Hand-over note after the visit to the coastal survey and rescue service

They map shoreline and search for missing people from places with no runway, and their helicopter hire is eating the budget. They want a VTOL fixed-wing survey drone: up and down on the spot, long flight on a wing. We expect to build 50 a year.

What they need:
- Payload 1.5 kg. The standard fit is their own 0.3 kg camera ball: 78 mm mounting ring, four M4 threads on a 40 mm square, 7.4 V. It must see forward and straight down.
- At least 5 hours on task at about 20 m/s, plus 3 minutes of hover in all.
- Take-off mass no more than 20 kg, which is the limit on their permit.
- Ready to fly, at most 3.4 m span and 2.6 m long, to suit their landing deck.
- It travels in a van with a load floor of 2.4 x 1.2 m. Two people rig it in 15 minutes. The vans carry petrol and a battery charger.
- Level touchdown at 0.8 m/s at full mass without damage, and 3 g in flight.
- It works in light rain.
- Ground crew must be able to make every propeller drive dead by hand, whatever the autopilot is doing.

Money: works cost up to €15,000 without the camera, and no more than €30,000 for all tooling. They will compare us with hand-built composite aircraft at nearly twice that, so labour hours matter.

Our side: we are a small airframe builder with our own bonding, spraying, wiring and final assembly. Around us are the usual subcontractors for casting, machining, laminating, sheet metal, woodwork, plastics moulding and forming, printing, rubber and circuit boards, and the model and drone trade for bought units.

## Design

**1. Five hours decides the energy**

I size for 18 kg, a tenth under the permit. With a lift-to-drag ratio of 10, cruise drag is 18 x 9.81 / 10 = 17.7 N, or 353 W at 20 m/s. On batteries, at 60% drive efficiency and 0.2 kWh/kg, five hours needs 353 / 0.6 x 5 / 200 = 15 kg of cells. That loses. A petrol engine needs about 640 W at the shaft and 0.32 kg of fuel an hour.

Hover needs short, fast-acting power, so it stays electric. Tilting rotors would save one propeller, but two loaded joints would then have to turn in every transition, and the long cruise would still run on cells. I choose four fixed lift rotors and a 20 cc petrol pusher of 1.2 kW.

**2. Booms that carry rotors and tail**

A single tail cone would stand in the pusher's way. Two booms leave it free and carry the lift motors too. They lie 432 mm each side of the centre. The rear rotors stand on top of their pods, which leaves 37 mm between their tips and the 381 mm pusher's circle. Hung below, they would leave only 13 mm. Seen from above, the 457 mm discs clear the wing by about 43 mm in front and 19 mm behind.

The booms are 25 x 1 mm tube in 7075-T6. Carbon would save 0.27 kg a pair, but each boom takes six crimped rivet nuts and two or three cable slots, and a thin carbon wall splits under the crimp. A front rotor's 72 N peak, 281 mm ahead of the wing, gives 20.2 N m / 435 mm³ = 47 MPa in the plain tube. Tripled at a rivet hole, that is 141 MPa against a yield near 500.

**3. Hover torque at full mass**

With the balance point at x = 50, the front pair carries (50 + 418) / 863 = 54% of the weight, or 48 N a rotor. That takes about 1.1 N m. A motor with a 12 mm stack is rated at exactly that, and its peak of 1.5 N m gives about 65 N: 1.35 times the need, which suits calm air near sea level. Coasts are windy, so I ask for 1.5 x 48 = 72 N, which takes 1.5 x 72 / 65 = 1.66 N m. A 14 mm stack is rated at 1.28 N m and peaks at 1.75, for 0.1 kg more on the four motors. The propeller sits directly on the motor, whose two ball bearings carry the shaft, so there is no reducer.

Hover draws 2 x 29 + 2 x 24 = 106 A. Two 4.5 Ah packs last 9 / 106 x 60 = 5 minutes.

**4. A 3 m wing in three pieces**

The area is 0.83 m². At 18 kg it stalls near 16.4 m/s for a lift coefficient of 1.3, so 21.3 m/s, 1.3 times that, is usable. A shorter wing would eat that margin.

At 3 g each outer wing puts 64 N m into its 21.9 x 19 mm carbon joiner: 64,000 / 447 mm³ = 143 MPa. The 25 x 22 mm centre spar sees about 145 N m beside the fuselage, or 236 MPa.

**5. Skins the price allows**

Laminated carbon skins would be lightest, but every one takes hand lay-up in a mould, and the price rules those hours out. I use 1.3 mm vacuum-formed ASA on the wing and tail, and 1.5 mm on the fuselage. Hollow tools keep the outer face true.

The sheet is far softer than laminate, so other pieces carry the load: 10 x 1 mm carbon caps on the main web take the bending, while four plywood ribs and a stringer hold each outer wing's skins. The price is mass. Wing skins alone weigh 1.44 m² x 1.3 mm x 1.07 = 2.0 kg.

**6. Petrol near the balance point, away from the lift wires**

The 3.5 litre tank lies under the centre wing between two closed frames. Burning 2.4 kg from the full 18 kg moves the balance only about 9 mm. It is HDPE, rotationally moulded: one hollow piece from a cheap tool. Blow moulding needs a dearer one.

The lift wires run in a tray outside the tank bay; the light engine loom does pass through it, and an aerial lead ends in it. Vapour can gather there, so that loom runs in a PVDF shrink sleeve that reaches through both frames, with silicone worked between the wires at its ends; bare, it would lead fumes from the engine bay to the power board. The sleeve brings the loom from 4.4 to about 5 mm, and silicone seals it into the frames' 7 mm holes. The model still draws the loom bare. The fuel feed crosses the engine bay in one length. The 1.86 kg of lift packs slide on their tray; 90 mm moves the balance 9 mm.

**7. Legs that give**

The front leg is one sprung 7075-T6 bar, 32 x 6 mm, with feet 550 mm apart. The rear leg is a nylon strut with a rubber buffer of about 60 N/mm. Rigid legs would pass the landing straight into 1.5 mm sheet.

**8. Few moving surfaces**

Ailerons and elevators are enough: rotor torque gives yaw in hover, and fixed fins hold it in cruise. An aileron needs about 0.15 N m at 25 m/s. Its servo gives 0.6 x 20 / 17 = 0.7 N m at the hinge through steel gears and a short rod, and the surface turns on an 8 mm carbon tube. The same servo works the throttle, so one spare serves all five places. The camera brings its own pan and tilt drives and hangs on four rubber bobbins.

**9. One button, no software**

The stop switch cuts the ignition and the gate supply of the transistors that feed the lift motors. An arming switch lies in series with the second. The avionics draw 24 W, so their 78 Wh pack lasts only 3.2 hours; a 50 W alternator on the engine covers the rest.

**Making, at 50 a year**
- Formed and routed ASA: fuselage, wing and tail skins. Shapes leave the tool as open halves.
- Sintered PA12: pods, saddles, fins, cowl, control surfaces, brackets. No tools, and hollow shapes are free. Fins and ailerons are split to fit our supplier's chamber.
- Laser-cut birch plywood: frames, ribs, webs, trays. Flat parts that slot together.
- 6061-T6: laser-cut plates, milled engine bearers, turned nuts and spacers.
- Bought: motors, controllers, propellers, engine, servos, autopilot, radio, packs, carbon tube and strip, the cowl's heat shield.

**Assembly**
1. Bond frames, seam strips and leg hardpoints into the belly; fit the legs and engine.
2. Close with the back. Slide in the avionics tray, hang the camera, lay in the tank.
3. Build the wings and tail on their lower skins, draw in the looms, close them.
4. Bolt on the centre wing with four M5, then the booms with their pods.
5. Push on the tail and outer wings; fit cowl and propellers.
6. Strap in the packs, balance, close the hatch, arm last.

**Service**
- The avionics tray lifts out through the hatch.
- A flush cover opens the engine bay.
- The tank comes out once the centre wing is off.

**Check against the brief**
- Payload 1.5 kg: met within 18 kg, with at most 2.3 kg of petrol.
- Camera fit: met, with the 78 mm ring in an 80.5 mm collar, four M4 on 40 x 40 and 7.4 V. It tilts from 10° up to straight down, but the belly hides what lies more than about 3° above level.
- Five hours: to be tested. 2.3 / 0.34 gives 6.8 hours at 21.3 m/s, before reserves.
- Hover 3 minutes: met by calculation, 5, or 4 with a fifth left in the packs.
- 20 kg: met at the 18 kg limit. The empty budget is 12.3 kg with camera, but I estimate about 14.5 kg with these skins and the wiring, so a full tank and a full payload do not quite go together.
- Size: met, 3.0 m span and 2.32 m long.
- Van: met. With tail and outer wings off and the lift propellers turned fore and aft, the largest piece is 1.97 x 0.94 m. The wings stand in the 0.26 m beside it, the tail on end in the 0.43 m behind.
- Rigging in 15 minutes: to be tested. It takes two wing screws, two tail bolts and their plugs.
- Touchdown at 0.8 m/s: to be tested. By calculation the arch sees about 300 MPa against a yield near 500, and the buffer uses 11 of its 13 mm, but the bonded hardpoints need a drop test.
- 3 g: to be tested. The spars see at most 236 MPa, against some 500 for ordinary wound carbon tube; the tube's maker must confirm that value, and the bonded joints need a proof load.
- Light rain: to be tested. The rear pods are open on top; water runs down the booms and leaves by a 4 mm drain in each lower fin, which must be kept clear. On its way it passes the tail servos' plugs, which aren't sealed and must be changed for ones that are.
- Stop by hand: missed. The circuit does it, but the button lies between the front rotors' discs and has to be reached over the nose. It and the arming switch must move to the nose's tip, cut back 30 mm to a blunt end with room for both. The blades pass √(425² + 432²) - 229 = 377 mm from there, so a hand stays 0.3 m clear. The end plate that carries them has still to be worked out, and so has the way of some 0.6 m of loom past the packs, the pitot hose and the nose aerial. The model doesn't have this move, and its release waits for it.
- Cost: not costed. Formed skins, laser-cut plywood, tool-free nylon and bought drives serve it, but neither the €15,000 nor the €30,000 for tooling is shown: pieces, labour hours, forming tools and the tank's mould must be priced before release.

Weak spots: at full mass 20 m/s is only 1.2 times the stall speed, so the autopilot is set to hold at least 1.3 x 16.4 = 21.3 m/s there, for some 7% more petrol an hour. A rotor gives its 72 N at about 7900 rpm, which takes 7900 / 300 = 26.3 of the packs' 29.6 V before losses, so that thrust must be measured on half-empty packs; if it falls short, the motors need a winding with more rpm per volt. The engine rocks on rubber, and a cowl slot 50 mm wide would leave its fins only 25 - 21 = 4 mm. The slot is 62 mm wide, and an aluminium shield covers the nylon round it and its edge against cylinder and silencer, which leaves 9 mm. The nylon cowl's temperature beside the cylinder must still be measured.

design.py (build123d, millimetres) builds the pieces and their assembly, and ends with product, the parts list, where each made piece names the folder of its shop programs. Its other words: bodies: what moves as one, the first standing still; joins: how the copies of a body hold; joints: a tree, each at 0 in the pose drawn; loops: pins that close a linkage; order: each copy with the way it comes from, and how far; show: about six seconds of the product at work; yearly: how many are made in a year; spec: the ratings, loads, sizes and flows of such a product; drives: what moves each axis; tools: tool points with their payload; balances: it walks, flies, swims or balances; harnesses: wires and cables with their ends, holds and runs, cut to length. Part 1 of 5:

FILE: design.py
"""Twin-boom VTOL survey aircraft: four electric lift rotors, a petrol pusher and a camera ball. X forward, Y to port, Z up."""
import functools
import math
from bisect import bisect

from build123d import *


# Skins and bonds
SKIN = 1.3
HULL_WALL = 1.5
BOND = 0.15  # glue line
SEAM = 0.09  # each skin stops this short of the parting plane
FIT = SKIN + BOND  # depth of all that is bonded inside a skin

# Fuselage. Rows: x, half width, bottom, top, fullness above and below the parting
NOSE_X, NOSE_Z, HULL_END, HULL_RAKE, BACK_DRAFT = 900, 199, -240, 2.5, 1.5
HULL = ((-240, 51, 211, 294, 2.8, 2.5), (-170, 62, 200, 297, 2.8, 2.5), (-100, 74, 190, 301, 2.8, 2.5), (0, 90, 178, 306, 2.8, 2.5),
        (100, 104, 168, 312, 2.8, 2.5), (200, 114, 160, 317, 2.8, 2.5), (300, 120, 154, 321, 2.8, 2.5), (390, 120, 151, 322, 2.8, 2.5),
        (480, 115, 149, 320, 2.8, 2.5), (570, 104, 148, 313, 2.8, 2.5), (660, 86, 149, 299, 2.8, 2.5), (740, 65, 152, 279, 2.8, 2.5),
        (800, 46, 157, 259, 2.6, 2.4), (850, 28, 166, 237, 2.4, 2.3), (878, 17, 176, 221, 2.2, 2.2), (893, 9, 187, 210, 2, 2),
        (898, 5, 193, 204, 2, 2), (900, 2, 197, 201, 2, 2))
HATCH_AFT, HATCH_L, HATCH_Z, HATCH_RAKE = 309, 529, 282, 6.5  # the sill falls from HATCH_Z at the aft end
HATCH_GAP, HATCH_ENDS = 0.5, ((108, 55), (30, 15))  # half width and corner radius, aft and fore
WING_SEAM_X = 275  # where the centre wing's fairing parts from the back
COWL = ((-409, 23, 232, 278, 2, 2), (-402, 28, 227, 282, 2, 2), (-385, 35, 219, 287, 2.1, 2), (-350, 43, 207, 292, 2.3, 2),
        (-310, 48, 198, 294, 2.5, 2), (-275, 50, 195, 294, 2.6, 2), (-241, 51, 194, 294, 2.7, 2))
THRUST_Z = 255

# Wing. Its own frame starts at the straight trailing edge
WING_FOIL, TAIL_FOIL = (0.22, 0.28, 0.11, 0.0), (0.155, 0.12, 0.155, 0.12)  # fullness at nose and tail, above and below
TRAIL_X, TRAIL_Z, INCIDENCE, DIHEDRAL = -170, 297, 1, 4.2
CENTRE_ROWS = ((60, 435, 352), (409, 340, 340))  # y, chord, the chord that sets the thickness
JOINT_Y, ROOT_CHORD, BEND_CHORD, PANEL = 455, 328, 170, 950
WINGLET_R, WINGLET_RISE, WINGLET_RUN, WINGLET_KNEE, WINGLET_TIP = 45, 56, 120, (-9, 145), (-86, 43)  # trailing edge x, chord
AILERON_FROM, AILERON_HINGE, AILERON_HORN = 424, (48, 5), 584

# Booms and pods
BOOM_Y, BOOM_Z, BOOM_D, BOOM_WALL, BOOM_AFT, BOOM_FORE = 432, 289, 25, 1, -1072, 385
FRONT_X, REAR_X, LIFT_PROP_D, PUSHER_D = 445, -418, 457, 381
FRONT_POD = ((320, 14.6, 275, 303, 2, 2), (355, 20, 273, 304, 2.5, 2.5), (400, 32, 270, 305, 3.5, 4), (438, 38, 268, 305, 4.5, 5),
             (462, 36, 268, 305, 4.5, 5), (479, 27, 270, 304, 4, 4), (489, 16, 274, 301, 3.5, 3), (493, 6, 281, 296, 3, 2.5))
REAR_POD_R, REAR_POD_NOSE, REAR_POD_TAIL, REAR_POD_Z = 35, 48, -90, (302, 336)
AERIAL_X, AERIAL_D, AERIAL_Z = -945, 54, (309, 324)

# Tail. Stations are trailing edge x, chord
TAIL_Z, FIN_LEAN, FIN_R, TAIL_HALF = 497, 20, 45, 325
FIN_ROOT, FIN_KNEE, TAILPLANE = (-1232, 210), (-1400, 155), (-1422, 142)
KEEL_TIP, KEEL_Y, KEEL_Z = (-1228, 115), 451, 215
SOCKET_MOUTH, SOCKET_TIP, SOCKET_D = -1002, -1145, 28.5
ELEVATOR_HINGE, ELEVATOR_HORN = (32, 0), 165

# Legs, camera, pitot
ARCH_X, ARCH_W, ARCH_T, ARCH_EDGE_R, ARCH_FLAT = 302, 32, 6, 2, 46  # the flat's half length leaves the shoulders room to spring under the belly
ARCH_BENDS = ((19, 100, 6), (-32, 150, 18), (-32, 250, 6),  # from the middle out: degrees, radius, straight after
              (-135, 48, 4))  # the foot: 7.5 thicknesses inside, which 7075-T6 bears cold
STRUT_TOP, STRUT_FOOT = (-199, 50, 16), (-225, 26, 10)  # middle x, chord, thickness
CAMERA_X, CAMERA_Z, CAMERA_D, CAMERA_RING_D, COLLAR_D, COLLAR_Z = 404, 134, 72, 78, 90, 149
PITOT_Y, PITOT_Z, PITOT_TIP, PITOT_D = 63, 211, 886, 4

# Fuselage frames and trays
PLY, THIN_PLY, RIB_PLY, FIREWALL_T = 4, 3, 2, 6
TANK_AFT, TANK_FORE = -96, 226  # the tank bay, between two closed frames
AFT_FLOOR_X, ARCH_FLOOR_X, PACK_FLOOR_X, NOSE_FRAME_X, FRAME_DEPTH = 280, 330, 520, 702, 11
SEAM_STRIPS, SEAM_STRIP_W = {"Stern": (-233, -101), "Tank": (-63, 225), "Deck": (231, 519), "Pack": (525, 701), "Nose": (762, 870)}, 14  # from x to x
DECK_Z, DECK_HALF, ENGINE_TRAY_Z = 205, 98, 222
DECK_TOP, ENGINE_TRAY_TOP = DECK_Z + THIN_PLY, ENGINE_TRAY_Z + THIN_PLY
AVIONICS_TRAY, PACK_TRAY, GIRDER_Y, GIRDER_H = (233, 368), (376, 775), 52, 22  # the trays run from x to x
CLEAT, TRAY_CLIP_Y = (12, 14, 10), 41
TRAY_SCREWS = [(AVIONICS_TRAY[1] - 8, side * (GIRDER_Y + (PLY + CLEAT[1]) / 2)) for side in (1, -1)]
LATCH_XS, BOW_XS, SILL_LAP, SILL_SPLIT = (327, 798), (460, 640), 8, 262
GASKET_T, GASKET_FREE = 1.2, 1.6  # squeezed by a quarter; drawn free
ARCH_BOLTS, ARCH_PAD, ARCH_CUSHION_T, HARDPOINT_Z = ((0, 25), (0, -25)), 30, 3, 163  # the pad's half length
STRUT_SEAT, STRUT_RAKE, STRUT_PAD, STRUT_FLANGE_T = (-196, 207.5), 9, (-30, 36, -18, 18), 6
STRUT_ZS, BUFFER, STRUT_ROD, STRUT_ROD_D, STRUT_TRAVEL = (2, 210), (112, 142), (35, 190), 8, 13  # buffer and rod: from and to, along the strut
ARCH_OPENING = ARCH_X - ARCH_W / 2 - 0.5, ARCH_X + ARCH_W / 2 + 0.5, -ARCH_PAD - 0.5, ARCH_PAD + 0.5
STRUT_OPENING = STRUT_SEAT[0] + STRUT_PAD[0] - 1, STRUT_SEAT[0] + STRUT_PAD[1], STRUT_PAD[2] - 0.5, STRUT_PAD[3] + 0.5
STRUT_SCREWS = (29, 0), (-12, 12), (-12, -12)
STROBE_X, STROBE_D, CAMERA_HOLE = 246, 22, 83
DRAIN_XS, DRAIN_D, AIR_INLET = (TANK_AFT - PLY - 4, TANK_FORE - 4), 6, (-205, 259, 8)  # a drain at each bay's low end; the inlet's x, z, diameter
STOP_AT, STOP_D, STOP_DEPTH, STOP_GRIP = (288, 44), 12, 16, 3  # the arming switch stands opposite
BAY, BAY_SILL_Z, BAY_COVER_T, BAY_SCREW_IN = (-226, TANK_AFT - PLY, -35, 35), 285.5, 1.6, 7  # the opening over the engine bay
PITOT_KNEE_X, PITOT_TURN, PITOT_R, PITOT_TAIL, PITOT_HOLE_D = 756, 30, 15, 30, 6  # the tube turns in through the skin

# Fuel system. The tank passes through the opening under the centre wing
TANK = ((-34, 57, 192, 284, 4, 3.2), (60, 76, 182, 284, 4, 3.2), (140, 87, 175, 284, 4, 3.2), (222, 91, 169, 284, 4, 3.2))  # 3.5 litres
TANK_WALL, TANK_R, TANK_MID, NECK_Z, NECK_D, NECK_L, NECK_BORE = 2.2, 8, 230, 261, 29, 14, 25
CRADLE_XS, CRADLE_TOP, EDGING_T, TANK_PAD = (10, 160), 220, 1.5, (40, 30, 5)
STOPPER_TUBES = (-3.75, -6.5), (-3.75, 6.5), (7.5, 0)  # feed, filler, vent: up and to port of the neck's axis
BUNG_L, TUBE_OUT, TUBE_IN, VENT_L, VENT_RISE = 12, 14, 24, 250, 9
CLUNK, PICKUP_R, PICKUP_DIP, PICKUP_RUN = (12, 20), 40, 45, 59  # diameter and length; the hose's bend, slope and straight
FUEL_PANEL_AT, FUEL_PORTS, PORT_D, PORT_BOSS, PORT_GRIP, PORT_L = (-80, 264), ((0, 9.5), (0, -9.5)), 8, (15, 1.5), 7, 20  # filler under vent
FEED_HOLE, LOOM_HOLES, GLAND_D = (-16, 260), ((52, 234), (102, 236)), 7  # y, z in the frames; each is sealed round its hose or lead

# The centre wing is bolted on. Bolts: x, y, height of the seat
WING_BOLTS, WING_POST_W, WING_GRIP, WING_FOOT_D, WING_KEYHOLE_D = ((240, 50, 292), (-86, 36, 294)), 16, 8.5, 12, 11
BRACKET_REACH, BRACKET_TENON, CABLE_TRAY_Z = 10, (-5, 5, -16, -8), 287.5

# Wing and tail structure. Spars: x, z, outside, bore, half length. Joiners: outside, bore, reach into each wing
MAIN_SPAR, REAR_SPAR = (200, 14.5, 25, 22, 450), (100, 10.5, 12, 10, 440)
MAIN_JOINER, REAR_JOINER, JOINER_NOSE, PIN_FLOAT = (21.9, 19, 135), (8, 5, 30), (1, 3), 0.8  # the rear one only sets the incidence, in a slot
CENTRE_RIB_Y, CABLE_TROUGH, CABLE_PORT, ROOT_RIB_T, SPIGOT = WING_BOLTS[0][1], (115, 385, -32, 32), (402, 427, -34, 34), 5, 10
CENTRE_WEB_X, NOSE_RIB_YS, RIB_TAB = MAIN_SPAR[0] + (MAIN_SPAR[2] + THIN_PLY) / 2 + 0.1, (120, 190, 260, 330), (5, 17)
BAY_NOTCH = -8, BAY[1] - TRAIL_X + 0.8, BAY[2] - 0.3, BAY[3] + 0.3
WING_RIB_YS = 160, 310, 460, 700
WEBS = {"main": (184, 123, PANEL - SPIGOT, PLY), "front": (216, 216, WING_RIB_YS[1] - RIB_PLY / 2, THIN_PLY),
        "rear": (60, 60, PANEL - SPIGOT, THIN_PLY)}  # x at the root, x at the end, end, thickness
CAP_W, CAP_T, CAP_END, HALVING_Z = 10, 1, 705, 11  # carbon caps on the main web; ribs and webs are halved into each other
STRINGER_D, STRINGER_AT, STRINGER_END, NOSE_TAPE = 4, 0.38, 465, 12  # the stringer's share of the chord; how far aft the tape reaches
LOCK_X, LOCK_Y, LOCK_Z, LOCK_SEAT = 240, 438, (10, 18), 24
AILERON_CUT, ELEVATOR_CUT, AILERON_TUBE_D, ELEVATOR_TUBE_D, ELEVATOR_HALF = 53, 36.5, 8, 4, 159
TAIL_SPARS, TAIL_SPAR_HALF = ((56, 8, 6), (127, 6, 4)), 331
FIN_WALL, FIN_SPLIT_Z, TAIL_BOLT_X, TAIL_BOLT_SEAT = 1.2, 315, -1012, 14.5
KEEL_DRAIN_X, KEEL_DRAIN_D = -1175, 4  # rain from the open rear pod runs down the boom and leaves by the lower fin's tip
NAV_LIGHT = 153, 10, 3.5

# Boom fittings
BOOM_TOP, BOOM_SEAT_Z = BOOM_Z + BOOM_D / 2, 307
WING_BOLT_XS, POD_BOLT_XS, FRONT_BOLT_XS = (-105, 110), (REAR_X + 39, REAR_X - 70), (357, 375)
WING_SLOT, POD_SLOT, AERIAL_SLOT, SLOT_W = (-61, 15), (REAR_X - 60, REAR_X - 26), (AERIAL_X - 12, AERIAL_X + 13), 14
AERIAL_SCREWS, AERIAL_SEAT_Z = ((0, 23), (0, -23)), AERIAL_Z[0] - 1.5
MOTOR_D, MOTOR_H, MOTOR_PCD, MOTOR_PLATE_T, MOTOR_GRIP, FRONT_BASE_Z, REAR_BASE_Z = 56, 34, 25, 2, 14, 290, 319
MOTOR_BOSS_D, MOTOR_SLEEVE_D, MOTOR_WASHER = 38, 5, (3.2, 7, 0, 0.5)  # the screws clamp steel sleeves, not the nylon
MOTOR_HOLES = [(i * MOTOR_PCD / 8 ** 0.5, j * MOTOR_PCD / 8 ** 0.5) for i in (1, -1) for j in (1, -1)]  # four M3 on the usual 25 circle
MOTOR_BEARING_ZS, HUB_T, HUB_PLATE_T, HUB_HOLES = (3, 22), 7, 2, ((6, 0), (-6, 0))  # two M3 at 12, the usual lift hub

# Servos and linkages. A servo's origin is on its output, in the middle of the arm
ARM, HORN, ROD, THROTTLE_LEVER, THROTTLE_ROD, ARM_T, BALL_OUT = 17, 20, 55, 12, 100, 3, 4.1
SERVO_CASE, SERVO_LUGS, LUG_T, SERVO_SOCKET = (-8, 22, -38, -4, -5, 5), ((-12, -14), (26, -14)), 1.5, (7, -38, 0)
SERVO_OPENING, COVER_SCREWS, WING_SERVO_Z = (-17, 31, -47, 6), ((-12, -42), (26, 1)), 3

# Motor controllers, in the centre wing's frame
ESC_X, ESC_YS, ESC_SINK = 146, (179, 296), (32, 77)
ESC_CASE, ESC_LEAD_Z = (30, 12.5), 7  # half length, top
ESC_OPENING, ESC_LUGS = (112, 180, 92, 378), ((-20, 0), (20, 0))
ESC_COVER_SCREWS = [(x, y) for x in (118, 174) for y in (100, 237, 370)]

# Engine and its mount
ENGINE_X, ENGINE_LUGS, LUG_H, DRIVER_X, PUSHER_HUB_T, PUSHER_TURN = -318, (20, 51), 5, -412, 14, 2
BOBBIN_H, ENGINE_BOBBINS, CAMERA_BOBBINS, ENGINE_PLATE_T = 10, (54, 38), (40, 40), 4
ENGINE_BOBBIN, CAMERA_BOBBIN = (15, 13), (10, 10)  # diameter, stud
BEARER_T, BEARER_SCREW_ZS, BEARER_THREAD = 10, (3, -7), 10.5
BEARER_X = HULL_END - BOBBIN_H - ENGINE_PLATE_T
BEARER_LUG_XS = [ENGINE_X - BEARER_X + side * ENGINE_LUGS[0] / 2 for side in (1, -1)]
BEARER_OUTLINE = (0, 8), (-16, 8), (-36, 0), (-84, 0), (-84, -8), (-40, -12), (0, -12)
THROTTLE, FUEL_NIPPLE = (-278, 10.5, THRUST_Z), (52, -12, 8)
THROTTLE_SERVO = THROTTLE[0] + THROTTLE_ROD, THROTTLE[1], THRUST_Z + THROTTLE_LEVER - ARM
COWL_MID, COWL_SCREW_X, COWL_SCREW_ZS, BRACKET_Y, COWL_SEAT_Y = 250, -272, (245, 258), (39, 45.5), 49.3
COWL_SLOT, SHIELD_T = 31, 0.5  # the slot's half width leaves the engine room to rock on its bobbins
SPINNER_D, SPINNER_BAND, SPINNER_L, SPINNER_TIP_D, SPINNER_R, SPINNER_BORE, SPINNER_THREAD = 36, 8, 32, 8, 32, 25, 22
SPINNER_RECESS, PUSHER_WASHER_T, PUSHER_NUT_H, CRANK_NOSE = (25, 8.5), 2, 6.8, 34

# Equipment
PACK, PACK_X, PACK_MAT = (171, 46, 56), 550, (280, 20, 3)  # the packs slide from 460, with full tank and payload, to 580
SMALL_PACK, SMALL_PACK_AT, STRAP_XS, STRAP_W, STRAP_T = (70, 38, 57), (415, 77), (404, 495, 545, 610), 20, 1.5
POWER_BOARD, SIGNAL_BOARD, BOARD_T, BOARD_R, BOARD_X = ((130, 60), (76, 51), 0), ((100, 60), (40, 51), 68), 1.6, 3, 300  # size, hole pitches, y
DIPOLE, DIPOLES = (10, 2, 80), ((765, 0, 180), (CRADLE_XS[1] + PLY / 2, -97, 200))  # upright, one ahead of the packs and one behind
SPACER_D, SPACER_THREAD, SPACER_H = 6, 3, 10
BOARD_Z = DECK_TOP + SPACER_H
PAD = 34, 28, 3
AUTOPILOT, RADIO, AIRSPEED, IGNITION = ((285, -74, DECK_TOP + PAD[2]), (410, -74, DECK_TOP + PAD[2]), (485, -74, DECK_TOP + PAD[2]),
                                        (-120, 0, ENGINE_TRAY_TOP + PAD[2]))
REGULATOR = -211, -6, ENGINE_TRAY_TOP + PAD[2]
RADIO_JACKS = (22, 8, 13), (22, -8, 13)
SOCKETS = {"Autopilot": {"power": (25, 11, 16, "JST GH 6"), "telemetry": (25, -12, 16, "JST GH 6"), "backup": (34, -10, 16, "JST GH 6"), "airspeed": (42, 15, 16, "JST GH 4"),
                         "outputs": (42, -3, 16, "JST GH 15"), "satellite": (-36, 8, 16, "JST GH 4")},
           "Radio": {"telemetry": (-20, -8, 13, "JST GH 6"), "video": (-20, 8, 13, "JST GH 4")}, "Airspeed sensor": {"bus": (-9, 0, 10, "JST GH 4")},
           "Ignition box": {"supply": (8, 13, 20, "JST XH 3"), "timing": (-4, -16, 20, "JST GH 3")},
           "Regulator": {"alternator": (6, -8, 12, "JST XH 3"), "output": (6, 9, 12, "JST XH 4")}}


def sin(degrees):
    return math.sin(math.radians(degrees))


def cos(degrees):
    return math.cos(math.radians(degrees))


def tan(degrees):
    return math.tan(math.radians(degrees))


CUT, KEEP = Mode.SUBTRACT, Mode.INTERSECT
SIDES = (1, -1)  # port, starboard
CENTRE = Pos(TRAIL_X, 0, TRAIL_Z) * Rot(0, -INCIDENCE, 0)
TAIL = Pos(TAILPLANE[0], 0, TAIL_Z)
SILL = Pos(HATCH_AFT, 0, HATCH_Z) * Rot(0, HATCH_RAKE, 0)
STERN = Pos(HULL_END - 1.3, 0, HULL[0][2]) * Rot(0, HULL_RAKE, 0)  # the shells end square to their parting


def panel_frame(side=1):
    """Where an outer wing lies in the centre wing's frame."""
    return Pos(0, side * JOINT_Y, 0) * Rot(side * DIHEDRAL, 0, 0)


# ---- Plain features, added to the part that is being built
def block(x0, x1, y0, y1, z0, z1, mode=Mode.ADD, r=0, at=Location()):
    """A box between limits, its upright edges rounded by r."""
    box = Solid.make_box(abs(x1 - x0), abs(y1 - y0), abs(z1 - z0), Plane((min(x0, x1), min(y0, y1), min(z0, z1))))
    add(at * (box.fillet(r, box.edges().filter_by(Axis.Z)) if r else box), mode=mode)


def rod(a, b, d, mode=Mode.ADD, end_d=None, at=Location()):
    """A round boss or bore from a to b; a cone if end_d is given."""
    way = Vector(b) - Vector(a)
    plane = Plane(a, z_dir=way)
    add(at * (Solid.make_cone(d / 2, end_d / 2, way.length, plane) if end_d else Solid.make_cylinder(d / 2, way.length, plane)), mode=mode)


def posts(spots, z0, z1, d, mode=Mode.ADD, at=Location()):
    """Upright bosses or holes at each x, y."""
    add([at * Solid.make_cylinder(d / 2, abs(z1 - z0), Plane((x, y, min(z0, z1)))) for x, y in spots], mode=mode)


def turned(profile, mode=Mode.ADD, at=Location()):
    """A profile of r, z revolved about Z."""
    add(at * Solid.revolve(Face(Wire.make_polygon([(r, 0, z) for r, z in profile])), 360, Axis.Z), mode=mode)


def corners(dx, dy, x=0, y=0):
    """Four spots of a rectangular pattern."""
    return [(x + i * dx / 2, y + j * dy / 2) for i in SIDES for j in SIDES]


def lines(*points):
    return [Edge.make_line(a, b) for a, b in zip(points, points[1:])]


def solve(f, low, high):
    """Where f changes its sign between low and high."""
    for _ in range(40):
        middle = (low + high) / 2
        low, high = (middle, high) if (f(middle) > 0) == (f(low) > 0) else (low, middle)
    return low


# ---- Streamlined bodies
def parting(x):
    """Height of the fuselage's widest line."""
    return NOSE_Z + (NOSE_X - x) * tan(HULL_RAKE)


@functools.cache
def row_slopes(rows):
    steps = [b[0] - a[0] for a, b in zip(rows, rows[1:])]
    rates = [[(v - u) / h for u, v in zip(a[1:], b[1:])] for a, b, h in zip(rows, rows[1:], steps)]
    return [rates[0], *([(p * k + q * h) / (h + k) for p, q in zip(a, b)] for a, b, h, k in zip(rates, rates[1:], steps, steps[1:])), rates[-1]]


def row_at(rows, x, depth=0):
    """Half width, bottom, top and the two fullnesses at x, at a depth under the surface."""
    def smooth(x):
        k = min(max(bisect([r[0] for r in rows], x) - 1, 0), len(rows) - 2)
        h = rows[k + 1][0] - rows[k][0]
        t = (x - rows[k][0]) / h
        return [(1 + 2 * t) * (1 - t) ** 2 * a + t * (1 - t) ** 2 * h * p + t * t * (3 - 2 * t) * b + t * t * (t - 1) * h * q
                for a, b, p, q in zip(rows[k][1:], rows[k + 1][1:], *row_slopes(rows)[k:k + 2])]
    return [v + way * depth * math.hypot(1, b - a) for v, a, b, way in zip(smooth(x), smooth(x - 0.5), smooth(x + 0.5), (-1, 1, -1, 0, 0))]


def hull_z(x, y, side, depth=0):
    """Height of the fuselage's back (side 1) or belly (side -1)."""
    half, bottom, top, above, below = row_at(HULL, x, depth)
    (n, far), rise = (above, top) if side > 0 else (below, bottom), 0
    for _ in range(6):
        rise = (far - parting(x)) * max(1 - abs(y / (half - max(rise, 0) * tan(BACK_DRAFT))) ** n, 0) ** (1 / n)
    return parting(x) + rise


def hull_y(x, z, depth=0):
    half, bottom, top, above, below = row_at(HULL, x, depth)
    n, far = (above, top) if z > parting(x) else (below, bottom)
    return (half - max(z - parting(x), 0) * tan(BACK_DRAFT)) * max(1 - ((z - parting(x)) / (far - parting(x))) ** n, 0) ** (1 / n)


def hoop(rows, x, depth=0, mid=None, side=0, past=0):
    """The section at x, widest at height mid. With side, one half only, which reaches past the parting."""
    half, bottom, top, above, below = row_at(rows, x, depth)
    mid, edges = (mid or parting(x)) + side * SEAM, []
    for way, far, n in ((1, top, above), (-1, bottom, below)):
        if side != -way:
            turns = [180 * k / 16 for k in range(17)]
            reach = [(abs(cos(t)) ** n + abs(sin(t)) ** n) ** (-1 / n) for t in turns]
            lean, high = tan(BACK_DRAFT) * (rows == HULL and way > 0), far - mid
            points = [Vector(x, (half - lean * high * r * sin(t)) * r * cos(t), mid + high * r * sin(t)) for t, r in zip(turns, reach)]
            ends = [Vector(0, -lean, up) * high * math.pi / 16 for up in SIDES]
            edges.append(Edge.make_spline(points, ends, parameters=list(range(17)), scale=False))
    if side:
        skirt = [(x, way * (half + past / 20), mid - side * past) for way in (-1, 1) if past]
        edges += lines((x, -half, mid), *skirt, (x, half, mid))
    return Wire(edges)


@functools.cache
def body(rows, x0, x1, depth=0, mid=None, side=0, past=0, count=7):
    """A smooth solid through the sections from x0 to x1."""
    return Solid.make_loft([hoop(rows, x0 + (x1 - x0) * (1 - cos(180 * k / count)) / 2, depth, mid, side, past) for k in range(count + 1)])


# ---- Aerofoils: the trailing edge at x = 0, the leading edge at x = chord, the span along y
def foil_point(foil, chord, bulk, u, side, depth):
    """x, z at u (0 nose, 1 tail) on the upper (1) or lower (-1) face, at a depth under it; bulk is the chord that sets the thickness."""
    nose, tail = foil[:2] if side > 0 else foil[2:]

    def inside(u):
        s = u * u
        return chord - SKIN - (chord - 2 * SKIN) * s, bulk * u * (1 - s) * (nose * (1 - s) + tail * s) + 0.2 * s
    (x, z), (xa, za), (xb, zb) = inside(u), inside(u - 1e-4), inside(u + 1e-4)
    out = (SKIN - depth) / math.hypot(xb - xa, zb - za)
    return x + out * (zb - za), side * (z + out * (xa - xb))


def foil_u(foil, chord, bulk, x, side, depth):
    return solve(lambda u: foil_point(foil, chord, bulk, u, side, depth)[0] - x, 0, 1)


def foil_z(foil, chord, bulk, x, side, depth=0):
    return foil_point(foil, chord, bulk, foil_u(foil, chord, bulk, x, side, depth), side, depth)[1]


def foil_edge(foil, chord, bulk, y, side, depth, aft=None, fore=None, seam=0):
    u0, u1 = (foil_u(foil, chord, bulk, x, side, depth) if x else end for x, end in ((fore, 0), (aft, 1)))
    steps = [k / 16 if fore else (k / 16) ** 1.5 for k in range(17)]
    points = [Vector(x, y, z) for x, z in (foil_point(foil, chord, bulk, u0 + (u1 - u0) * t, side, depth) for t in steps)]
    return Edge.make_spline([points[0] + Vector(0, 0, side * seam), *points[1:]], parameters=steps)


def section(foil, chord, bulk, y=0, depth=0, aft=None, fore=None):
    """A closed section, cut off square at aft and fore if these are given."""
    upper, lower = (foil_edge(foil, chord, bulk, y, side, depth, aft, fore) for side in SIDES)
    return Wire([upper, *lines(upper @ 1, *([] if aft else [(depth, y, 0)]), lower @ 1), lower, *(lines(lower @ 0, upper @ 0) if fore else [])])


def skin_section(foil, chord, bulk, y, side):
    outer, inner = (foil_edge(foil, chord, bulk, y, side, depth, seam=SEAM) for depth in (0, SKIN))
    return Wire([outer, *lines(outer @ 1, (0, y, side * SEAM), (SKIN, y, side * SEAM), inner @ 1), inner, *lines(inner @ 0, outer @ 0)])


def centre_foil(y):
    (y0, chord0, bulk0), (y1, chord1, bulk1) = CENTRE_ROWS
    t = max(abs(y) - y0, 0) / (y1 - y0)
    return WING_FOIL, chord0 + (chord1 - chord0) * t, bulk0 + (bulk1 - bulk0) * t


def panel_foil(y):
    chord = ROOT_CHORD + (BEND_CHORD - ROOT_CHORD) * abs(y) / PANEL
    return WING_FOIL, chord, chord


def tail_foil(y=0):
    return TAIL_FOIL, TAILPLANE[1], TAILPLANE[1]


def span(foil_at, stations, depth=0, aft=None, fore=None):
    """The solid of a wing between stations."""
    return Solid.make_loft([section(*foil_at(y), y, depth, aft, fore) for y in stations], True)


def rib_wire(foil, x, chord, bulk, y, z, angle, depth):
    return Pos(x, y, z) * Rot(angle, 0, 0) * section(foil, chord, bulk, 0, depth, aft=chord / 10 if depth else None)


def corner_wires(foil, first, knee, last, radius, turn, run, end_turn, depth, start=0, end=1):
    """Sections of a surface that leaves y = 0, curves by turn (+ upward) to its knee, and runs straight on. Stations: trailing edge x, chord, bulk."""
    way, wires = math.copysign(1, turn), []
    for t in (start + (1 - start) * k / 6 for k in range(7)):
        station = (a + (b - a) * t * (0.4 + 0.6 * t) for a, b in zip(first, knee))
        wires.append(rib_wire(foil, *station, radius * sin(abs(turn) * t), way * radius * (1 - cos(turn * t)), turn * t, depth))
    y, z = radius * sin(abs(turn)) + run * end * cos(turn), way * radius * (1 - cos(turn)) + run * end * sin(turn)
    return [*wires, rib_wire(foil, *(a + (b - a) * end for a, b in zip(knee, last)), y, z, end_turn, depth)]


def cornered(wires):
    """One solid: smooth up to the last section but one, straight from there."""
    faces = [f for part in (Solid.make_loft(wires[:-1]), Solid.make_loft(wires[-2:], True)) for f in part.faces()]
    knee = Face(wires[-2]).center()
    return Solid(Shell([f for f in faces if f.geom_type != GeomType.PLANE or (f.center() - knee).length > 0.5])).fix()


def winglet_wires(depth=0, start=0, end=1):
    stations = (0, BEND_CHORD, BEND_CHORD), (*WINGLET_KNEE, 110), (*WINGLET_TIP, 25)
    return corner_wires(WING_FOIL, *stations, WINGLET_R, WINGLET_RISE, WINGLET_RUN, WINGLET_RISE, depth, start, end)


def fin_wires(depth=0, start=0):
    """The port fin in the tailplane's frame: round the corner, down to the boom, and on to the tip of the lower fin."""
    run = (TAIL_Z - BOOM_Z - FIN_R * (1 - sin(FIN_LEAN))) / cos(FIN_LEAN)
    knee, root = ((x - TAILPLANE[0], chord, 135) for x, chord in (FIN_KNEE, FIN_ROOT))
    upper = corner_wires(TAIL_FOIL, (0, *tail_foil()[1:]), knee, root, FIN_R, FIN_LEAN - 90, run, -90, depth, start)
    keel = rib_wire(TAIL_FOIL, KEEL_TIP[0] - TAILPLANE[0], KEEL_TIP[1], 60, KEEL_Y - depth / 4, KEEL_Z + depth - TAIL_Z, -90, depth)
    return [*(Pos(0, TAIL_HALF, 0) * w for w in upper), keel]


def arch_line():
    """The port half of the arch's middle line, from the centre out."""
    here, heading = Vector(0, ARCH_FLAT, 0), 0
    edges = lines((0, 0, 0), here)
    for turn, radius, straight in ARCH_BENDS:
        arc = [here + Vector(0, cos(heading + t / 2), sin(heading + t / 2)) * 2 * radius * sin(abs(t) / 2) for t in (0, turn / 2, turn)]
        heading += turn
        here = arc[-1] + Vector(0, cos(heading), sin(heading)) * straight
        edges += [Edge.make_three_point_arc(*arc), *lines(arc[-1], here)]
    return edges


def blade(radius, pitch, chord):
    """One propeller blade along X, for thrust along Z when it turns counter-clockwise."""
    wires = []
    for t, wide, thick in ((0.04, 0.4, 5.5), (0.12, 0.56, 5), (0.24, 0.88, 4), (0.38, 1, 3.4), (0.55, 0.92, 2.8), (0.72, 0.74, 2.2), (0.88, 0.52, 1.6), (1, 0.2, 1)):
        twist = math.degrees(math.atan(pitch / (2 * math.pi * radius * max(t, 0.3)))) * min((t - 0.04) / 0.2, 1)
        wires.append(Pos(radius * t, 0, 0) * Rot(twist, 0, 0) * Wire([Edge.make_ellipse(chord * wide / 2, thick / 2, Plane.YZ)]))
    return Solid.make_loft(wires)


# ---- Places that several pieces share
def on_top(height, x):
    """A place on the centre line of a surface of that height, its Z pointing out of it."""
    return Pos(x, 0, height(x)) * Rot(0, math.degrees(math.atan(height(x - 0.5) - height(x + 0.5))), 0)


def on_flank(x, z):
    """A place on the fuselage's port side, its Z pointing out of it and its Y down."""
    rise, flare = hull_y(x, z + 0.5) - hull_y(x, z - 0.5), hull_y(x + 0.5, z) - hull_y(x - 0.5, z)
    return Location(Plane((x, hull_y(x, z), z), x_dir=(1, flare, 0), z_dir=(-flare, 1, -rise)))


ARCH_Z = ARCH_T / 2 - (arch_line()[-1] @ 1).Z
STRUT = Pos(STRUT_SEAT[0], 0, STRUT_SEAT[1]) * Rot(0, STRUT_RAKE, 0)
LATCHES = [on_top(lambda x: hull_z(x, 0, 1), x) for x in LATCH_XS]
BAY_SCREWS = [on_top(lambda x: hull_z(x, 0, 1), BAY[0] + BAY_SCREW_IN), CENTRE * on_top(lambda x: foil_z(*centre_foil(0), x, 1), BAY_NOTCH[1] - BAY_SCREW_IN)]
SWITCHES = [Pos(STOP_AT[0], side * STOP_AT[1], hull_z(*STOP_AT, 1)) * Rot(-8 * side, -2, 0) for side in SIDES]  # stop, arming
STRUT_AXIS = Pos(STRUT_FOOT[0], 0, STRUT_ZS[0]) * Rot(0, math.degrees(math.atan2(STRUT_TOP[0] - STRUT_FOOT[0], STRUT_ZS[1] - STRUT_ZS[0])), 0)
PITOT_KNEE = Pos(PITOT_KNEE_X, PITOT_Y, PITOT_Z) * Rot(0, 0, PITOT_TURN)
NECK, FUEL_PANEL = Pos(TANK[0][0] - NECK_L, 0, NECK_Z) * Rot(0, -90, 0), on_flank(*FUEL_PANEL_AT)
WING_SPOTS = [(x, side * y) for x, y, _ in WING_BOLTS for side in SIDES]
CENTRE_STATIONS = (-CENTRE_ROWS[1][0], -CENTRE_ROWS[0][0], CENTRE_ROWS[0][0], CENTRE_ROWS[1][0])
WING_SERVO = (AILERON_HINGE[0] + math.sqrt(ROD ** 2 - (WING_SERVO_Z - ARM - AILERON_HINGE[1] + HORN) ** 2), AILERON_HORN, WING_SERVO_Z)
TAIL_SERVO = (ELEVATOR_HINGE[0] + math.sqrt(ROD ** 2 - (HORN - ARM) ** 2), -ELEVATOR_HORN, 0)  # the starboard one
HULL_FIT, LIP_DEPTH = HULL_WALL + BOND, HULL_WALL + GASKET_T


def mirrored(piece):
    """The same piece for the other side."""
    with BuildPart() as twin:
        add(piece.mirror(Plane.XZ))
    return twin.part


def wing_z(x, y, side):
    """Height of the centre wing's upper or lower face."""
    local = (x - TRAIL_X) / cos(INCIDENCE)
    return TRAIL_Z + local * sin(INCIDENCE) + foil_z(*centre_foil(y), local, side)


def under(foil_at, x, y):
    """A place on a wing's lower face, its Z pointing out of the face."""
    z = foil_z(*foil_at(y), x, -1)
    return Pos(x, y, z) * Rot(0, 180, 0)


# ---- Fuselage
def hull_core(depth):
    """All that lies deeper than this under the fuselage's surface."""
    return body(HULL, HULL_END - 7, NOSE_X - 2 if depth == HULL_WALL else NOSE_X - 20, depth, count=40)


@functools.cache
def shell_half(side):
    """The back or the belly as it leaves the mould."""
    with BuildPart() as shell:
        add(body(HULL, HULL_END - 6, NOSE_X, side=side, count=40))
        add(hull_core(HULL_WALL), mode=CUT)
        block(-20, 0, -80, 80, -20, 120, CUT, at=STERN)
    return shell.part


def wing_cheek():
    """x, y at which the centre wing's leading edge comes out of the back."""
    y = solve(lambda y: hull_z(TRAIL_X + centre_foil(y)[1], y, 1) - TRAIL_Z - centre_foil(y)[1] * sin(INCIDENCE), 40, 110)
    return TRAIL_X + centre_foil(y)[1] + 0.8, y + 0.8


def wing_opening():
    """Seen from above: the line along which the back meets the centre wing and its fairing."""
    xs, (_, half) = [TRAIL_X - 0.6, -150, -110, -60, 0, 60, 120, 170, 205, 230, 245, 253], wing_cheek()
    flank = [(x, solve(lambda y: hull_z(x, y, 1) + BOND - wing_z(max(x, TRAIL_X + 2), y, -1), 0, 100)) for x in xs] + [wing_cheek()]
    port, starboard = (Edge.make_spline([Vector(x, side * y) for x, y in flank]) for side in SIDES)
    return Face(Wire([port, *lines(port @ 1, (WING_SEAM_X, half - 6), (WING_SEAM_X, 6 - half), starboard @ 1), starboard, *lines(starboard @ 0, port @ 0)]))


def hatch_plan(margin=0):
    """The hatchway, seen square to its sill."""
    (aft, aft_r), (fore, fore_r) = HATCH_ENDS
    side = [(0, aft), (HATCH_L / 2, aft + 25), (HATCH_L, fore)]
    face = Face(Wire.make_polygon([*((x, -y) for x, y in side), *side[::-1]]))
    for x, r in ((0, aft_r), (HATCH_L, fore_r)):
        face = face.fillet_2d(r, [v for v in face.vertices() if abs(v.X - x) < 0.1])
    return Face(face.outer_wire().offset_2d(margin, Kind.INTERSECTION)) if margin else face


def hatch_room(margin=0, lift=None):
    """What lies over the sill and within the hatchway, grown by a margin."""
    return SILL * Pos(0, 0, -margin if lift is None else lift) * Solid.extrude(hatch_plan(margin), (0, 0, 90))


def make_belly():
    with BuildPart() as belly:
        add(shell_half(-1))
        posts([(CAMERA_X, 0)], 100, 190, CAMERA_HOLE, CUT)
        posts([(STROBE_X, 0)], 100, 190, STROBE_D + 0.2, CUT)
        posts([(x, 0) for x in DRAIN_XS], 100, 210, DRAIN_D, CUT)
        for opening in (ARCH_OPENING, STRUT_OPENING):
            block(*opening, 100, 230, CUT, r=3)
    return belly.part


def make_back():
    with BuildPart() as back:
        add(shell_half(1))
        add(hatch_room(), mode=CUT)
        extrude(Pos(0, 0, 270) * wing_opening(), amount=80, dir=(0, 0, 1), mode=CUT)
        block(*BAY, 270, 350, CUT, r=3)
        x, z, d = AIR_INLET
        rod((x, -30, z), (x, -90, z), d, CUT)
        posts(FUEL_PORTS, -8, 5, PORT_BOSS[0] + 0.5, CUT, at=FUEL_PANEL)
        for switch in SWITCHES:
            posts([(0, 0)], -5, 5, STOP_D + 0.2, CUT, at=switch)
        rod((5, 0, 0), (-15, 0, 0), PITOT_HOLE_D, CUT, at=PITOT_KNEE)
    return back.part


def seam_strip(name):
    """Bonded half into the belly; it leads the back down and laps their seam. X lies along the parting, so it suits either side"""
    first, last = SEAM_STRIPS[name]
    half, wires = SEAM_STRIP_W / 2, []
    for x in (first + (last - first) * k / 8 for k in range(9)):
        middle, edge = row_at(HULL, x, HULL_WALL + 0.1)[0], min(hull_y(x, parting(x) + way * half, HULL_FIT) for way in SIDES)
        outline = (middle, 0), (edge, half), (edge - 0.9, half), (middle - 1, 0), (edge - 0.9, -half), (edge, -half)
        wires.append(Wire.make_polygon([(x / cos(HULL_RAKE), y, z) for y, z in outline]))
    with BuildPart() as strip:
        add(Solid.make_loft(wires))
    return strip.part


def make_stern_seam_strip():
    return seam_strip("Stern")


def make_tank_seam_strip():
    return seam_strip("Tank")


def make_deck_seam_strip():
    return seam_strip("Deck")


def make_pack_seam_strip():
    return seam_strip("Pack")


def make_nose_seam_strip():
    return seam_strip("Nose")


def make_hatch():
    with BuildPart() as hatch:
        add(shell_half(1))
        add(hatch_room(-HATCH_GAP, 0.13), mode=KEEP)
        for latch in LATCHES:
            posts([(0, 0)], -5, 5, 4.5, CUT, at=latch)
    return hatch.part


def hatch_bow(x):
    """Holds the hatch's sides in against the gasket"""
    with BuildPart() as bow:
        frame_blank(x, THIN_PLY, glue=0.2)
        extrude(Face(hoop(HULL, x, FRAME_DEPTH)), amount=THIN_PLY, dir=(1, 0, 0), mode=CUT)
        block(x - 1, x + 10, -150, 150, 100, round(sill_z(x)) + SILL_LAP + 2, CUT)
    return bow.part


def make_aft_hatch_bow():
    return hatch_bow(BOW_XS[0])


def make_fore_hatch_bow():
    return hatch_bow(BOW_XS[1])


def sill_z(x):
    return HATCH_Z - (x - HATCH_AFT) * tan(HATCH_RAKE)


def sill(latch, first, last, tab):
    """Half of the rim that is bonded under the hatchway's edge. Its sunk lip centres the hatch and carries the gasket; its tab takes a screw"""
    with BuildPart() as rebate:
        add(hatch_room(0.3))
        add(hull_core(LIP_DEPTH), mode=CUT)
    with BuildPart() as catch:
        block(*tab, -9, 9, -11, 5, r=3, at=latch)
    with BuildPart() as room:
        add(hull_core(LIP_DEPTH + 1))
        add(catch.part, mode=CUT)
    with BuildPart() as rim:
        add(hatch_room(SILL_LAP))
        add(hatch_room(-SILL_LAP), mode=CUT)
        add(catch.part)
        block(first, last, -150, 150, -30, 80, KEEP, at=SILL)
        add(hull_core(HULL_FIT), mode=KEEP)
        add([room.part, rebate.part], mode=CUT)
        posts([(0, 0)], -LIP_DEPTH - 6, 2, 5, CUT, at=latch)
        posts([(0, 0)], -12, 2, 4.3, CUT, at=latch)
    return rim.part


def make_aft_sill():
    return sill(LATCHES[0], -40, SILL_SPLIT - 0.1, (-30, 8))


def make_fore_sill():
    return sill(LATCHES[1], SILL_SPLIT + 0.1, HATCH_L + 40, (-8, 60))


def make_hatch_gasket():
    with BuildPart() as gasket:
        add(hatch_room(-1))
        add(hatch_room(1 - SILL_LAP), mode=CUT)
        add(hull_core(LIP_DEPTH - GASKET_FREE), mode=KEEP)
        add(hull_core(LIP_DEPTH - 0.03), mode=CUT)
    return gasket.part


def make_camera_collar():
    with BuildPart() as collar:
        turned([(0, COLLAR_Z), (COLLAR_D / 2 - 2, COLLAR_Z), (COLLAR_D / 2, COLLAR_Z + 6), (0, COLLAR_Z + 6)], at=Pos(CAMERA_X, 0, 0))
        add(body(HULL, CAMERA_X - 60, CAMERA_X + 60, -0.1), mode=CUT)
        posts([(CAMERA_X, 0)], COLLAR_Z, COLLAR_Z + 7, CAMERA_HOLE - 0.4)
        posts([(CAMERA_X, 0)], COLLAR_Z, COLLAR_Z + 7, CAMERA_RING_D + 2.5, CUT)
    return collar.part


def bay_roof(inset, depth=0):
    """What lies in the engine bay's opening, at a depth under the back and the wing's trailing edge."""
    x0, x1, y0, y1 = BAY
    edge = foil_edge(*centre_foil(0), y0 - 5, 1, 0, fore=BAY_NOTCH[1] + 10)
    profile = Wire([edge, *lines(edge @ 1, edge @ 1 - Vector(0, 0, 20), edge @ 0 - Vector(0, 0, 40), edge @ 0)])
    with BuildPart() as roof:
        add(body(HULL, x0 - 6, TRAIL_X + 12, depth))
        extrude(CENTRE * Pos(depth, 0, -depth) * Face(profile), amount=y1 - y0 + 10, dir=(0, 1, 0))
        block(x0 + inset, x1 - inset, y0 + inset, y1 - inset, BAY_SILL_Z, 350, KEEP, r=3)
    return roof.part


def make_bay_frame():
    """Bonded round the opening through which ignition, regulator, throttle servo and hoses are reached"""
    x0, x1, y0, y1 = BAY
    with BuildPart() as way:
        block(x0 + 4, x1 - 4, y0 + 4, y1 - 4, 270, 350, r=3)
        for place in BAY_SCREWS:
            block(place.position.X - 4.5, place.position.X + 4.5, -4, 4, 270, 350, CUT, r=1)
    with BuildPart() as frame:
        add(bay_roof(0.1))
        block(x0 + 1.5, x1 - 1.5, y0 + 1.5, y1 - 1.5, 270, 350, CUT, r=3)
        add(bay_roof(1, BAY_COVER_T + 0.02))
        add(way.part, mode=CUT)
        for place in BAY_SCREWS:
            posts([(0, 0)], -7.5, 0, 1.5, CUT, at=place)
    return frame.part


def make_bay_cover():
    with BuildPart() as cover:
        add(bay_roof(1.9))
        add(bay_roof(1, BAY_COVER_T), mode=CUT)
        countersinks(BAY_SCREWS)
        block(BAY[0] + 20, BAY[0] + 36, BAY[3] - 7, BAY[3] + 5, 270, 350, CUT, r=4)  # nail notch
    return cover.part


def frame_blank(x, thickness=PLY, top=None, glue=0.1):
    """Adds a plate that fits the fuselage from x forward, cut level at top."""
    narrow = min((x, x + thickness), key=lambda at: row_at(HULL, at)[0])
    extrude(Pos(x - narrow, 0, 0) * Face(hoop(HULL, narrow, HULL_WALL + glue)), amount=thickness, dir=(1, 0, 0))
    if top:
        block(x - 1, x + 10, -150, 150, top, 400, CUT)


def window(x, y0, y1, z0, z1, r=4):
    """Cuts a window through the frame at x."""
    block(y0, y1, z0, z1, x - 1, x + 10, CUT, r=r, at=Location(Plane.YZ))


def glands(x, *spots):
    """Cuts the holes for hoses and leads through the frame at x."""
    posts(spots, x - 1, x + 10, GLAND_D, CUT, at=Location(Plane.YZ))


def open_frame(x):
    """A floor whose horns reach across the seam and up to the hatch's sill."""
    with BuildPart() as room:
        extrude(Face(hoop(HULL, x, FRAME_DEPTH)), amount=PLY, dir=(1, 0, 0))
        block(x - 1, x + 10, -150, 150, 100, DECK_Z, CUT)
    with BuildPart() as frame:
        frame_blank(x, top=round(sill_z(x)) - SILL_LAP - 2)
        add(room.part, mode=CUT)
    return frame.part


def girder_notches(x):
    for side in SIDES:
        window(x, side * (GIRDER_Y - PLY / 2 - 0.1), side * (GIRDER_Y + PLY / 2 + 0.1), DECK_Z - GIRDER_H / 2, DECK_Z + 1, 0)


def make_firewall():
    with BuildPart() as firewall:
        frame_blank(HULL_END, FIREWALL_T)
        with BuildSketch(Plane.YZ.offset(HULL_END)):
            with Locations(*corners(*ENGINE_BOBBINS, 0, THRUST_Z)):
                Circle(2.25)
            with Locations((THROTTLE[1] + BALL_OUT, THRUST_Z + THROTTLE_LEVER - 1)):
                SlotOverall(10, 6, rotation=90)
            with Locations((0, 281), (13, 240), (-12, 249), FEED_HOLE):  # plug lead, timing sensor, alternator lead, fuel hose
                Circle(GLAND_D / 2)
            with Locations(*((side * (BRACKET_Y[0] + 2), COWL_MID + 1.5) for side in SIDES)):
                Rectangle(4.3, 14.3)
        extrude(amount=FIREWALL_T, mode=CUT)
    return firewall.part


def tank_frame(x, bolt, *holes):
    """Closes one end of the tank bay, and carries two wing brackets."""
    (_, y, seat), (y0, y1, z0, z1) = bolt, BRACKET_TENON
    with BuildPart() as frame:
        frame_blank(x, top=min(wing_z(at, 0, -1) for at in (x, x + PLY)) - BOND)
        for side in SIDES:
            window(x, side * y + y0 - 0.1, side * y + y1 + 0.1, seat + z0 - 0.1, seat + z1 + 0.1, 0)
        glands(x, *holes)
    return frame.part


def make_aft_tank_frame():
    return tank_frame(TANK_AFT - PLY, WING_BOLTS[1], FEED_HOLE, LOOM_HOLES[0])


def make_fore_tank_frame():
    y, z = LOOM_HOLES[1]
    return tank_frame(TANK_FORE, WING_BOLTS[0], (y, z), (-y, z))


def make_wing_bracket():
    """Tenoned and bonded to a tank frame; a wing bolt goes into it."""
    back = -BRACKET_REACH
    with BuildPart() as bracket:
        with BuildSketch(Plane.XZ):
            Polygon((back, 0), (back, -19), (back + 3, -19), (7, -9), (7, 0), align=None)
        extrude(amount=7, both=True)
        block(back, back + 2.5, -12, 12, -19, -6)
        block(back - PLY, back, *BRACKET_TENON)
        posts([(0, 0)], -9, 0, 6, CUT)
    return bracket.part


def make_aft_floor():
    """Shares the arch's load with the arch floor."""
    with BuildPart() as floor:
        frame_blank(AFT_FLOOR_X, top=DECK_Z - 5)
        block(AFT_FLOOR_X - 1, AFT_FLOOR_X + 10, -150, 150, 100, HARDPOINT_Z, CUT)
        for side in SIDES:
            window(AFT_FLOOR_X, side * 6, side * 66, 173, 191, 8)
    return floor.part


def make_arch_floor():
    with BuildPart() as floor:
        frame_blank(ARCH_FLOOR_X, top=DECK_Z)
        girder_notches(ARCH_FLOOR_X)
        window(ARCH_FLOOR_X, -40, 40, 172, 195, 8)
        for side in SIDES:
            window(ARCH_FLOOR_X, side * 62, side * 90, 183, 197, 6)
    return floor.part


def make_pack_floor():
    with BuildPart() as floor:
        add(open_frame(PACK_FLOOR_X))
        girder_notches(PACK_FLOOR_X)
        window(PACK_FLOOR_X, -42, 42, 162, 193, 10)
        for side in SIDES:
            window(PACK_FLOOR_X, side * 62, side * 86, 180, 197, 7)
    return floor.part


def make_nose_frame():
    with BuildPart() as frame:
        add(open_frame(NOSE_FRAME_X))
        window(NOSE_FRAME_X, -46, 46, 167, 195, 12)
    return frame.part


def make_deck_girder():
    """Carries the camera and the packs between two floors."""
    with BuildPart() as girder:
        block(ARCH_FLOOR_X, PACK_FLOOR_X + PLY, -PLY / 2, PLY / 2, DECK_Z - GIRDER_H / 2, DECK_Z)
        block(ARCH_FLOOR_X + PLY + 0.1, PACK_FLOOR_X - 0.1, -PLY / 2, PLY / 2, DECK_Z - GIRDER_H, DECK_Z)
    return girder.part


def make_tray_clip():
    """The avionics tray's aft edge slides into its jaws."""
    with BuildPart() as clip:
        with BuildSketch(Plane.XZ):
            Polygon((0, -8), (3, -8), (10, -3), (10, 0), (2.5, 0), (2.5, THIN_PLY + 0.2), (6.5, THIN_PLY + 0.2), (7.5, THIN_PLY + 1), (7.5, 6), (0, 6), align=None)
        extrude(amount=8, both=True)
    return clip.part


def make_tray_cleat():
    length, width, height = CLEAT
    with BuildPart() as cleat:
        block(-length / 2, length / 2, -width / 2, width / 2, -height, 0, r=1)
        posts([(0, 0)], -height, 0, 5, CUT)
    return cleat.part


def board_holes(board):
    _, pitches, y = board
    return corners(*pitches, BOARD_X, y)


def make_avionics_tray():
    """Lifts out through the hatch with the boards and the autopilot on it."""
    with BuildPart() as tray:
        block(*AVIONICS_TRAY, -DECK_HALF, DECK_HALF, DECK_Z, DECK_TOP, r=6)
        posts(TRAY_SCREWS, DECK_Z, DECK_TOP, 4.5, CUT)
        posts([*board_holes(POWER_BOARD), *board_holes(SIGNAL_BOARD)], DECK_Z, DECK_TOP, 3.4, CUT)
        block(BOARD_X - 50, BOARD_X + 50, -17, 17, DECK_Z, DECK_TOP, CUT, r=8)  # air under the boards
        block(BOARD_X - 60, BOARD_X + 25, 52, 84, DECK_Z, DECK_TOP, CUT, r=6)
    return tray.part


def strap_slots(x, y, width):
    for side in SIDES:
        block(x - STRAP_W / 2 - 1, x + STRAP_W / 2 + 1, y + side * (width / 2 - 0.5), y + side * (width / 2 + 2.5), DECK_Z, DECK_TOP, CUT, r=1)

def make_pack_tray():
    """The lift packs are strapped on it wherever the balance needs them; the camera hangs under it."""
    (aft, fore), (x, y, _) = PACK_TRAY, DIPOLES[0]
    side = (aft, 105), (PACK_FLOOR_X - 60, 105), (PACK_FLOOR_X + PLY, 90), (PACK_FLOOR_X + 40, 60), (NOSE_FRAME_X + PLY, 60), (NOSE_FRAME_X + PLY, 14), (fore, 8)
    with BuildPart() as tray:
        with BuildSketch(Plane.XY.offset(DECK_Z)):
            Polygon(*((u, -v) for u, v in side), *side[::-1], align=None)
            with Locations((x, y)):
                Rectangle(DIPOLE[0] + 0.2, DIPOLE[1] + 0.2, mode=CUT)
            with Locations(*corners(*CAMERA_BOBBINS, CAMERA_X)):
                Circle(2.25, mode=CUT)
            with Locations((PACK_FLOOR_X - 34, 75)):
                RectangleRounded(52, 28, 8, mode=CUT)
        extrude(amount=THIN_PLY)
        for at in STRAP_XS:
            strap_slots(at, 0, 2 * PACK[1])
        strap_slots(*SMALL_PACK_AT, SMALL_PACK[1])
    return tray.part


def make_engine_tray():
    aft, fore = HULL_END + FIREWALL_T, TANK_AFT - PLY
    with BuildPart() as tray:
        with BuildSketch(Plane.XY.offset(ENGINE_TRAY_Z)):
            Polygon((aft, -36), (fore, -54), (fore, 54), (aft, 36), align=None)
        extrude(amount=THIN_PLY)
    return tray.part


def make_arch_hardpoint():
    """Its pad comes through the belly. The arch rocks on the pad's ends, and its two bolts go right through beside them"""
    seat = ARCH_Z + ARCH_T / 2
    with BuildPart() as hardpoint:
        add(body(HULL, ARCH_X - 30, ARCH_FLOOR_X + 5, HULL_FIT))
        block(ARCH_X - 24, ARCH_FLOOR_X, -56, 56, 140, HARDPOINT_Z, KEEP)
        block(ARCH_X - ARCH_W / 2, ARCH_X + ARCH_W / 2, -ARCH_PAD, ARCH_PAD, seat, 162, r=3)
        posts(ARCH_BOLTS, seat, HARDPOINT_Z, 5.5, CUT, at=Pos(ARCH_X, 0, 0))
    return hardpoint.part


def make_strut_hardpoint():
    with BuildPart() as hardpoint:
        add(body(HULL, HULL_END + FIREWALL_T, -140, HULL_FIT))
        block(-50, STRUT_PAD[1] + 10, -28, 28, -9, 8, KEEP, at=STRUT)
        block(*(v + math.copysign(0.3, v) for v in STRUT_PAD), -9, 0, CUT, r=3, at=STRUT)
        posts(STRUT_SCREWS, 0, 8, 5, CUT, at=STRUT)
    return hardpoint.part


def make_arch():
    half = arch_line()
    path = Wire([*half, *(e.mirror(Plane.XZ) for e in half)])
    with BuildPart() as arch:
        with BuildSketch(Plane(path @ 0, x_dir=(1, 0, 0), z_dir=path % 0)):
            RectangleRounded(ARCH_W, ARCH_T, ARCH_EDGE_R)
        sweep(path=path)
        posts(ARCH_BOLTS, -ARCH_T, ARCH_T, 5.5, CUT)
    return arch.part


def strut_blade(first, last):
    """A length of the rear leg, along its own axis. The leg parts in three at its buffer"""
    with BuildPart() as leg:
        for (x, chord, thickness), z in zip((STRUT_FOOT, STRUT_TOP), STRUT_ZS):
            with BuildSketch(Plane(STRUT_AXIS.inverse() * Pos(x, 0, z))):
                Ellipse(chord / 2, thickness / 2)
        loft()
        block(-40, 40, -20, 20, first, last, KEEP)
    return leg.part


def make_strut_root():
    """The strut's rod slides in its bore."""
    with BuildPart() as root:
        add(STRUT_AXIS * strut_blade(BUFFER[1], 250))
        block(-60, 60, -20, 20, -1, 30, CUT, at=STRUT)
        block(*STRUT_PAD, -STRUT_FLANGE_T, 0, r=3, at=STRUT)
        posts(STRUT_SCREWS, -STRUT_FLANGE_T, 0, 4.5, CUT, at=STRUT)
        posts([(0, 0)], BUFFER[1], STRUT_ROD[1] + STRUT_TRAVEL, STRUT_ROD_D + 0.3, CUT, at=STRUT_AXIS)
        rod((0, 0, BUFFER[1]), (0, 0, BUFFER[1] + 0.8), STRUT_ROD_D + 1.6, CUT, STRUT_ROD_D, at=STRUT_AXIS)
    return root.part


def make_strut_buffer():
    with BuildPart() as buffer:
        add(strut_blade(*BUFFER))
        posts([(0, 0)], *BUFFER, STRUT_ROD_D + 1, CUT)
    return buffer.part
